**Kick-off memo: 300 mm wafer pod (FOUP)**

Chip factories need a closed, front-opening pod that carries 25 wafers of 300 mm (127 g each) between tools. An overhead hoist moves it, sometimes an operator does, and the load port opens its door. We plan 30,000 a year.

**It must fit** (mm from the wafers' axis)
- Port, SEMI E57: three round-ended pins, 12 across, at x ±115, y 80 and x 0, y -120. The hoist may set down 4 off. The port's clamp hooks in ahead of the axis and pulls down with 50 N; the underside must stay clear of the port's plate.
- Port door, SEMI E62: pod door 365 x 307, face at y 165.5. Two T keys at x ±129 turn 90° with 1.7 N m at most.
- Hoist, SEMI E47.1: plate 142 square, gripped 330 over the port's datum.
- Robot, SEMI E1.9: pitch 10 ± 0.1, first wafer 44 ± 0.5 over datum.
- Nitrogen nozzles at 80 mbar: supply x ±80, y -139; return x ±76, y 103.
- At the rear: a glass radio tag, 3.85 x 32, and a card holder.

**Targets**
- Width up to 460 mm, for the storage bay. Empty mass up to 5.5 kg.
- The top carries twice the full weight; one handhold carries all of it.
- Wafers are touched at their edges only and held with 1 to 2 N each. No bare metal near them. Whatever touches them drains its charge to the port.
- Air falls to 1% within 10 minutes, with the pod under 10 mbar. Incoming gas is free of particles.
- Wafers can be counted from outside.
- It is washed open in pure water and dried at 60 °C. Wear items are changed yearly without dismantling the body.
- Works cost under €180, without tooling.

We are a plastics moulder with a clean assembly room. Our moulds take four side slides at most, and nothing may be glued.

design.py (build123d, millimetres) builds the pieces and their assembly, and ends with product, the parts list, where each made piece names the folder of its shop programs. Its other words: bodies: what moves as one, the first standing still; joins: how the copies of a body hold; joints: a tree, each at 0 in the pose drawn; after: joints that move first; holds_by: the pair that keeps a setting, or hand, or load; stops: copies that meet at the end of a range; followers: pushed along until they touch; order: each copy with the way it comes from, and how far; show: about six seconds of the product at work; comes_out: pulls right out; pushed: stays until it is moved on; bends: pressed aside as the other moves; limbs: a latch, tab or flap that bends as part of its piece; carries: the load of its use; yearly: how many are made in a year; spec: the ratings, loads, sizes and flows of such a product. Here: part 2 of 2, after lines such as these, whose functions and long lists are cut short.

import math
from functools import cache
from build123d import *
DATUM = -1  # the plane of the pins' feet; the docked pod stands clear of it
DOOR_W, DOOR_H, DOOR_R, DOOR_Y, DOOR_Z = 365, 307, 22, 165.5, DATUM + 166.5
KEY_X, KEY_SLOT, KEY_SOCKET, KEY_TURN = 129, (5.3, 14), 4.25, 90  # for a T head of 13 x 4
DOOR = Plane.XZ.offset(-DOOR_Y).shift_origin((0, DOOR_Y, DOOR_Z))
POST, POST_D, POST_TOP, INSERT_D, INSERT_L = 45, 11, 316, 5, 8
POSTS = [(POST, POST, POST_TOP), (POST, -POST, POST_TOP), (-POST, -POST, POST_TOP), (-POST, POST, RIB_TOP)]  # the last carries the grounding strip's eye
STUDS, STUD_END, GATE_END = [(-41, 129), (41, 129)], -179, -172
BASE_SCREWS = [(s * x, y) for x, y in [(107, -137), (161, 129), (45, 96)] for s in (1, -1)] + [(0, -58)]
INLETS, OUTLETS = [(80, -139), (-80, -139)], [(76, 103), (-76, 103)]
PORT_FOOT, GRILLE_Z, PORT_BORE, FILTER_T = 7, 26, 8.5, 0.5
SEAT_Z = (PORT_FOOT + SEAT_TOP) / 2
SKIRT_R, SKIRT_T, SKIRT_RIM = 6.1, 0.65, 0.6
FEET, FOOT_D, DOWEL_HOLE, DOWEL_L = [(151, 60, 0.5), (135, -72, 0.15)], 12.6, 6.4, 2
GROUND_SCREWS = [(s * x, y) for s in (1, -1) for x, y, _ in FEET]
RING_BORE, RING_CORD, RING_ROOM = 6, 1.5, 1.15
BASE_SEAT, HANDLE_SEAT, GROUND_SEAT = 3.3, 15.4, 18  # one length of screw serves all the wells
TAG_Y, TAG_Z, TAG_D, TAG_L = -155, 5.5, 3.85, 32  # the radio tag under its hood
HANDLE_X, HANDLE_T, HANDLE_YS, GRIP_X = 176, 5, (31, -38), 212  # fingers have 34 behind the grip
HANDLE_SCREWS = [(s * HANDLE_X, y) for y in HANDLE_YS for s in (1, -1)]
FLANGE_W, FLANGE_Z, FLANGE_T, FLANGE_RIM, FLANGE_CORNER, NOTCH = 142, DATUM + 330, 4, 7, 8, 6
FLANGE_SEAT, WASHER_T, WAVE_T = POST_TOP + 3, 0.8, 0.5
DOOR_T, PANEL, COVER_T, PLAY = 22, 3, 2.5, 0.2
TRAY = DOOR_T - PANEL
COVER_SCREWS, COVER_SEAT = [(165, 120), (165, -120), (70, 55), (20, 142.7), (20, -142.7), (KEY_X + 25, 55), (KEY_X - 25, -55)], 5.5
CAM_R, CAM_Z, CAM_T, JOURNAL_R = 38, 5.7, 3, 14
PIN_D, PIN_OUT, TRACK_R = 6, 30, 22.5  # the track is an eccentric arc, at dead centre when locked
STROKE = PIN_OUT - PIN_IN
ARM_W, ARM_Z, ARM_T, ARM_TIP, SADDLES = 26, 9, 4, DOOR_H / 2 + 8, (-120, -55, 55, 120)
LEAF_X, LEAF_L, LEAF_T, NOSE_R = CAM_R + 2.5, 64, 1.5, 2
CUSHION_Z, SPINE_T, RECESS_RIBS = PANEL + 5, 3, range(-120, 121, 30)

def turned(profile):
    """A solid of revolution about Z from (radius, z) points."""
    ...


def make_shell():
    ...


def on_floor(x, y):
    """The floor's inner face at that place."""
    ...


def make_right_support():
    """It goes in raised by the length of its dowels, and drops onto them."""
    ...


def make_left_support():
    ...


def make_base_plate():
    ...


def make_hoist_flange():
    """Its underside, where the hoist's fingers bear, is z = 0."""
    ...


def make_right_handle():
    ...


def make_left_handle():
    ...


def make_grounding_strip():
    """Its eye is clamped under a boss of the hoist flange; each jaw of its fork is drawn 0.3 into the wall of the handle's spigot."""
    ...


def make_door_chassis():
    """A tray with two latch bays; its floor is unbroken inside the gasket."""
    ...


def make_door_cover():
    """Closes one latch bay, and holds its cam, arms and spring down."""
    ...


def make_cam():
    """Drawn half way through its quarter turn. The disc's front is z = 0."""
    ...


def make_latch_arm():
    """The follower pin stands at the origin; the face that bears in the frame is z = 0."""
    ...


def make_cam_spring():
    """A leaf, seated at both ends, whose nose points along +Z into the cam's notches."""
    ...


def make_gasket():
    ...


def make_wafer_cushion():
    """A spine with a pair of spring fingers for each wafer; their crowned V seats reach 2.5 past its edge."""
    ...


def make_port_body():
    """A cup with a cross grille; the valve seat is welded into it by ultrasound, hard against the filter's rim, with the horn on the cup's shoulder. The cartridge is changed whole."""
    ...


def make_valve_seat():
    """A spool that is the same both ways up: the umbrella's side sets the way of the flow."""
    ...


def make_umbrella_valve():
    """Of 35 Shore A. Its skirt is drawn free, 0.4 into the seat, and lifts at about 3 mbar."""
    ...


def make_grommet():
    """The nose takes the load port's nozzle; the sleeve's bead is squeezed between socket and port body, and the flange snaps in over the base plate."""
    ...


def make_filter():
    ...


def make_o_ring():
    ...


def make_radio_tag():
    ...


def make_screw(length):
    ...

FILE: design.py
def make_flange_screw():
    return turned([(0, -12), (2, -12), (2, 0), (4, 0), (4, 1.8), (2.7, 3.1), (0, 3.1)])


def make_washer(thickness):
    return turned([(2.15, 0), (4.5, 0), (4.5, thickness), (2.15, thickness)])


def make_insert():
    return turned([(2, -INSERT_L), (INSERT_D / 2, -INSERT_L), (INSERT_D / 2, 0), (2, 0)])


if __name__ == "__main__":
    door = DOOR.location
    screw, long_screw, upward = make_screw(13), make_screw(16), Rot(X=180)
    bays = [door, door * Rot(Z=180)]
    ports = [Pos(p) for p in INLETS + OUTLETS]
    seats = [Pos(*p, SEAT_Z) for p in INLETS] + [Pos(*p, SEAT_Z) * upward for p in OUTLETS]
    assembly = Compound(children=[
        Location() * make_shell(),  # Shell-1
        Location() * make_base_plate(),  # Base plate-1
        Location() * make_right_support(),  # Right wafer support-1
        Location() * make_left_support(),  # Left wafer support-1
        Location() * make_right_handle(),  # Right handle-1
        Location() * make_left_handle(),  # Left handle-1
        Location() * make_grounding_strip(),  # Grounding strip-1
        Pos(0, 0, FLANGE_Z) * make_hoist_flange(),  # Hoist flange-1
        door * make_door_chassis(),  # Door chassis-1
        door * make_gasket(),  # Gasket-1
        door * Pos(0, 0, CUSHION_Z) * make_wafer_cushion(),  # Wafer cushion-1
        *[bay * make_door_cover() for bay in bays],  # Door cover
        *[bay * Pos(KEY_X, 0, CAM_Z) * Rot(Z=-KEY_TURN / 2) * make_cam() for bay in bays],  # Cam
        *[bay * Pos(KEY_X - LEAF_X, 0, (TRAY + COVER_T) / 2 + PLAY) * Rot(Y=90) * make_cam_spring() for bay in bays],  # Cam spring
        *[door * Pos(x, 0, ARM_Z) * Rot(Z=a) * Pos(0, PIN_OUT) * make_latch_arm() for x in (KEY_X, -KEY_X) for a in (0, 180)],  # Latch arm
        *[port * make_port_body() for port in ports],  # Port body
        *[port * Pos(0, 0, GRILLE_Z - FILTER_T) * make_filter() for port in ports[:2]],  # Filter
        *[port * Pos(0, 0, GRILLE_Z - FILTER_T) * make_filter() for port in ports[2:]],  # Outlet felt
        *[seat * make_valve_seat() for seat in seats],  # Valve seat
        *[seat * make_umbrella_valve() for seat in seats],  # Umbrella valve
        *[port * make_grommet() for port in ports],  # Grommet
        *[on_floor(x, y).location * Pos(0, 0, RING_ROOM / 2) * make_o_ring() for x, y in GROUND_SCREWS],  # O-ring
        Pos(0, TAG_Y, TAG_Z) * Rot(Y=90) * make_radio_tag(),  # Radio tag-1
        *[Pos(x, STUD_END, z) * Rot(X=90) * make_insert() for x, z in STUDS],  # Insert
        *[Pos(p) * make_insert() for p in POSTS],  # Flange insert
        *[Pos(x, y, FLANGE_SEAT) * make_washer(WASHER_T) for x, y, _ in POSTS],  # Washer
        *[Pos(x, y, FLANGE_SEAT + WASHER_T) * make_washer(WAVE_T) for x, y, _ in POSTS],  # Wave washer
        *[Pos(x, y, FLANGE_SEAT + WASHER_T + WAVE_T) * make_flange_screw() for x, y, _ in POSTS],  # Flange screw
        *[Pos(*p, BASE_SEAT) * upward * long_screw for p in BASE_SCREWS],  # Base screw
        *[Pos(*p, HANDLE_SEAT) * upward * long_screw for p in HANDLE_SCREWS],  # Handle screw
        *[Pos(*p, GROUND_SEAT) * upward * long_screw for p in GROUND_SCREWS],  # Grounding screw
        *[bay * Pos(*p, COVER_SEAT - 2.2) * upward * screw for bay in bays for p in COVER_SCREWS],  # Cover screw
    ])


def copies(name, count, first=1):
    return [f"{name}-{n}" for n in range(first, first + count)]


def moulded(name, material, finish="black plastic", **more):
    return {name: {"folder": name.lower().replace(" ", "_"), "material": material, "finish": finish, **more}}


UP, DOWN, FRONT, BACK = [0, 0, 1], [0, 0, -1], [0, 1, 0], [0, -1, 0]
ARMS = [(1, 1, UP), (2, 1, DOWN), (3, 2, UP), (4, 2, DOWN)]  # arm, its cam, the way it shoots
VALVES = [(n, p, 1 if p in INLETS else -1) for n, p in enumerate(INLETS + OUTLETS, 1)]  # port, place, the way its gas flows along Z
FILTERS = copies("Filter", 2) + copies("Outlet felt", 2)
UNLOCKED, LOCKED = {"key 1": KEY_TURN, "key 2": KEY_TURN}, {"key 1": 0, "key 2": 0}
STAINLESS = {"material": "stainless steel 304", "finish": "stainless steel"}
SCREW, INSERT = {"bought": "TAPPING 3.5x16", **STAINLESS}, {"bought": "INSERT M4x8", "finish": "nickel"}

product = {
    "name": "300 mm wafer FOUP (front opening unified pod)",
    "yearly": 30000,
    "pieces": {
        **moulded("Shell", "PC", "clear"),
        **moulded("Base plate", "PC ESD"),
        **moulded("Right wafer support", "PEEK ESD"),
        **moulded("Left wafer support", "PEEK ESD"),
        **moulded("Right handle", "PC ESD"),
        **moulded("Left handle", "PC ESD"),
        **moulded("Hoist flange", "PC ESD"),
        **moulded("Grounding strip", "PC ESD", flexible=True),
        **moulded("Door chassis", "PC ESD"),
        **moulded("Door cover", "PC", "clear"),
        **moulded("Gasket", "TPE", "dark grey rubber"),
        **moulded("Wafer cushion", "PEEK ESD"),
        **moulded("Cam", "PPS-GF40"),
        **moulded("Cam spring", "PEEK ESD", flexible=True),
        **moulded("Latch arm", "acetal (POM)"),
        **moulded("Port body", "PC"),
        **moulded("Valve seat", "PC"),
        **moulded("Umbrella valve", "TPE", "black rubber"),
        **moulded("Grommet", "rubber FKM", "black rubber"),
        "Filter": {"bought": "expanded PTFE membrane filter disc 16.5 x 0.5, porous, ULPA U15, 25 l/min a dm2 at 2 mbar", "material": "PTFE", "finish": "white plastic", "grams": 0.1},
        "Outlet felt": {"bought": "PTFE felt filter disc 16.5 x 0.5, porous, 300 l/min a dm2 at 2 mbar", "material": "PTFE", "finish": "white plastic", "grams": 0.1},
        "O-ring": {"bought": "ORING 6x1.5", "material": "rubber FKM"},
        "Radio tag": {"bought": "RFID glass transponder 134.2 kHz, 3.85 x 32, passive", "material": "glass", "finish": "dark grey plastic", "grams": 0.8},
        "Insert": INSERT, "Flange insert": INSERT,
        "Base screw": SCREW, "Handle screw": SCREW, "Grounding screw": SCREW, "Cover screw": {"bought": "TAPPING 3.5x13", **STAINLESS},
        "Flange screw": {"bought": "ISO7045 M4x12", **STAINLESS},  # tightened to 0.4 N m: 10 MPa under its washer
        "Washer": {"bought": "ISO7089 M4", **STAINLESS}, "Wave washer": {"bought": "DIN137 M4", "material": "stainless spring steel 301", "finish": "stainless steel"},
    },
    "bodies": {
        "pod": ["Shell-1"],
        "door": ["Door chassis-1", "Gasket-1", "Wafer cushion-1", *copies("Door cover", 2), *copies("Cam spring", 2), *copies("Cover screw", 2 * len(COVER_SCREWS))],
        **{f"cam {n}": [f"Cam-{n}"] for n in (1, 2)},
        **{f"arm {n}": [f"Latch arm-{n}"] for n, _, _ in ARMS},
    },
    "joins": [
        ["Gasket-1", "Door chassis-1", "press"], ["Wafer cushion-1", "Door chassis-1", "snap"],
        ["Radio tag-1", "Base plate-1", "snap"], ["Grounding strip-1", "Left handle-1", "clamp"],
        *[[insert, "Shell-1", "press"] for insert in copies("Insert", 2) + copies("Flange insert", 4)],  # knurled, and melted in with a hot tip
        *[join for n in range(1, 5) for join in (
            [f"Umbrella valve-{n}", f"Valve seat-{n}", "snap"], [f"Valve seat-{n}", f"Port body-{n}", "weld"], [f"Valve seat-{n}", f"Grommet-{n}", "press"],
            [f"Port body-{n}", f"Grommet-{n}", "press"], [f"Grommet-{n}", "Shell-1", "press"], [f"Grommet-{n}", "Base plate-1", "snap"])],
    ],
    "joints": [
        # The door comes right off: the load port draws it out, then lowers it
        {"name": "door", "type": "slide", "on": "pod", "moves": "door", "at": [0, DOOR_Y, DOOR_Z], "axis": FRONT, "range": [0, 150], "after": UNLOCKED, "comes_out": True},
        *[{"name": f"key {n}", "type": "hinge", "on": "door", "moves": f"cam {n}", "at": [x, DOOR_Y - CAM_Z, DOOR_Z], "axis": BACK, "range": [0, KEY_TURN],
           "holds_by": [f"Cam spring-{n}", f"Cam-{n}"]} for n, x in ((1, KEY_X), (2, -KEY_X))],
        *[{"name": f"bolt {n}", "type": "slide", "on": "door", "moves": f"arm {n}", "axis": way, "range": [-STROKE, 0],
           "at": [KEY_X if cam == 1 else -KEY_X, DOOR_Y - ARM_Z - ARM_T / 2, DOOR_Z + way[2] * SADDLES[-1]]} for n, cam, way in ARMS],
    ],
    "followers": [{"joint": f"bolt {n}", "between": [f"Latch arm-{n}", f"Cam-{cam}"], "pushed": True} for n, cam, _ in ARMS],
    "stops": [{"joint": f"key {cam}", "at": at, "between": [f"Cam-{cam}", "Door chassis-1"]} for cam in (1, 2) for at in (0, KEY_TURN)],
    # A skirt lifts about 0.3 all round
    "limbs": [{"name": f"skirt {n}", "of": f"Umbrella valve-{n}", "box": [[2.4, -SKIRT_R, 0.5], [SKIRT_R + 0.1, SKIRT_R, 2]], "range": [0, 35],
               "at": [x + 2.4, y, SEAT_Z + 1.5 * way], "axis": [0, -way, 0]} for n, (x, y), way in VALVES],
    "bends": [[f"Cam spring-{n}", f"Cam-{n}"] for n in (1, 2)],
    "order": [
        {"put": ["Shell-1"]},
        {"put": copies("Insert", 2), "from": BACK, "travel": 15},
        {"put": copies("Flange insert", 4), "from": UP, "travel": 15},
        *[step for side, first in (("Right", 1), ("Left", 3)) for step in (
            {"group": f"{side} shelves", "steps": [{"put": [f"{side} wafer support-1"]}, {"put": copies("O-ring", 2, first), "from": DOWN, "travel": 5}]},
            {"put": [f"@{side} shelves"], "path": [[0, 0, DOWEL_L + 0.1], [0, 290, 0]]})],
        {"put": ["Right handle-1", "Left handle-1"], "from": DOWN, "travel": 310},
        {"group": "base", "steps": [{"put": ["Base plate-1"]}, {"put": ["Radio tag-1"], "from": DOWN, "travel": 10}]},
        {"put": ["@base"], "from": DOWN, "travel": 25},
        {"put": copies("Base screw", len(BASE_SCREWS)) + copies("Handle screw", 4) + copies("Grounding screw", 4), "from": DOWN, "travel": 40},
        *[step for n, _, way in VALVES for step in (
            {"group": f"valve {n}", "steps": [{"put": [f"Valve seat-{n}"]}, {"put": [f"Umbrella valve-{n}"], "from": [0, 0, way], "travel": 15}]},
            {"group": f"port {n}", "steps": [{"put": [f"Port body-{n}"]}, {"put": [FILTERS[n - 1]], "from": DOWN, "travel": 20},
                                             {"put": [f"@valve {n}"], "from": DOWN, "travel": 20}, {"put": [f"Grommet-{n}"], "from": DOWN, "travel": 15}]},
            {"put": [f"@port {n}"], "from": DOWN, "travel": 30})],
        {"put": ["Grounding strip-1"], "from": UP, "travel": 25},
        {"put": ["Hoist flange-1"], "from": UP, "travel": 25},
        *[{"put": copies(name, 4), "from": UP, "travel": 35} for name in ("Washer", "Wave washer", "Flange screw")],
        # The whole door is built on the bench, put in unlocked and then locked; here its latches follow it into the frame
        {"group": "door", "steps": [{"put": ["Door chassis-1"]}, {"put": ["Gasket-1", "Wafer cushion-1"], "from": BACK, "travel": 25}]},
        {"put": ["@door"], "from": FRONT, "travel": 40},
        *[{"put": [f"Latch arm-{n}"], "path": [[0, 0, -13 * way[2]], [0, 20, 0]]} for n, _, way in ARMS],
        {"put": copies("Cam", 2), "from": FRONT, "travel": 25},
        {"put": copies("Cam spring", 2), "from": FRONT, "travel": 25},
        {"put": copies("Door cover", 2), "from": FRONT, "travel": 15},
        {"put": copies("Cover screw", 2 * len(COVER_SCREWS)), "from": FRONT, "travel": 20},
    ],
    "show": [{"move": UNLOCKED, "seconds": 1.2}, {"move": {"door": 150}, "seconds": 1.8},
             {"move": {"door": 0}, "seconds": 1.8}, {"move": LOCKED, "seconds": 1.2}],
    "carries": [{"on": ["Right wafer support-1", "Left wafer support-1"], "newtons": 32}],
    "spec": {
        "wafer": 300, "size": [448, 346, 337], "grams": 5000, "range_c": [15, 60], "bar": 0.01, "meets": ["N2", "pure water"],
        "wetted": ["Shell-1", "Door chassis-1", "Gasket-1", "Wafer cushion-1", "Right wafer support-1", "Left wafer support-1",
                   *FILTERS, *[copy for name in ("Port body", "Valve seat", "Umbrella valve", "Grommet", "O-ring") for copy in copies(name, 4)]],
        "loads": [{"on": "Hoist flange-1", "newtons": 160, "way": UP}, {"on": "Right handle-1", "newtons": 80, "way": UP, "at": [GRIP_X, 10, 205]},
                  {"joint": "key 1", "newton_metres": 1.7}],
        "work": [{"drive": f"key {cam}", "by": "motor", "out": f"bolt {n}", "travel": round(STROKE, 1), "newtons": 30, "rated": 1700} for n, cam, _ in ARMS[::2]],
        "flows": [{"of": "nitrogen", "bar": bar, "in": start, "out": end, "open": {f"skirt {n}": 35}, "shut": {f"skirt {n}": 0}}
                  for n, bar, start, end in ((1, 0.08, [*INLETS[0], 2], [*INLETS[0], GRILLE_Z + 5]), (3, 0.01, [*OUTLETS[0], GRILLE_Z + 5], [*OUTLETS[0], 2]))],
        "mates": [["Base plate-1", "FOUP base", [0, 0, DATUM], DOWN], ["Door chassis-1", "FOUP door", [0, DOOR_Y, DOOR_Z], FRONT],
                  ["Right wafer support-1", "wafer slots 300"]],
    },
}
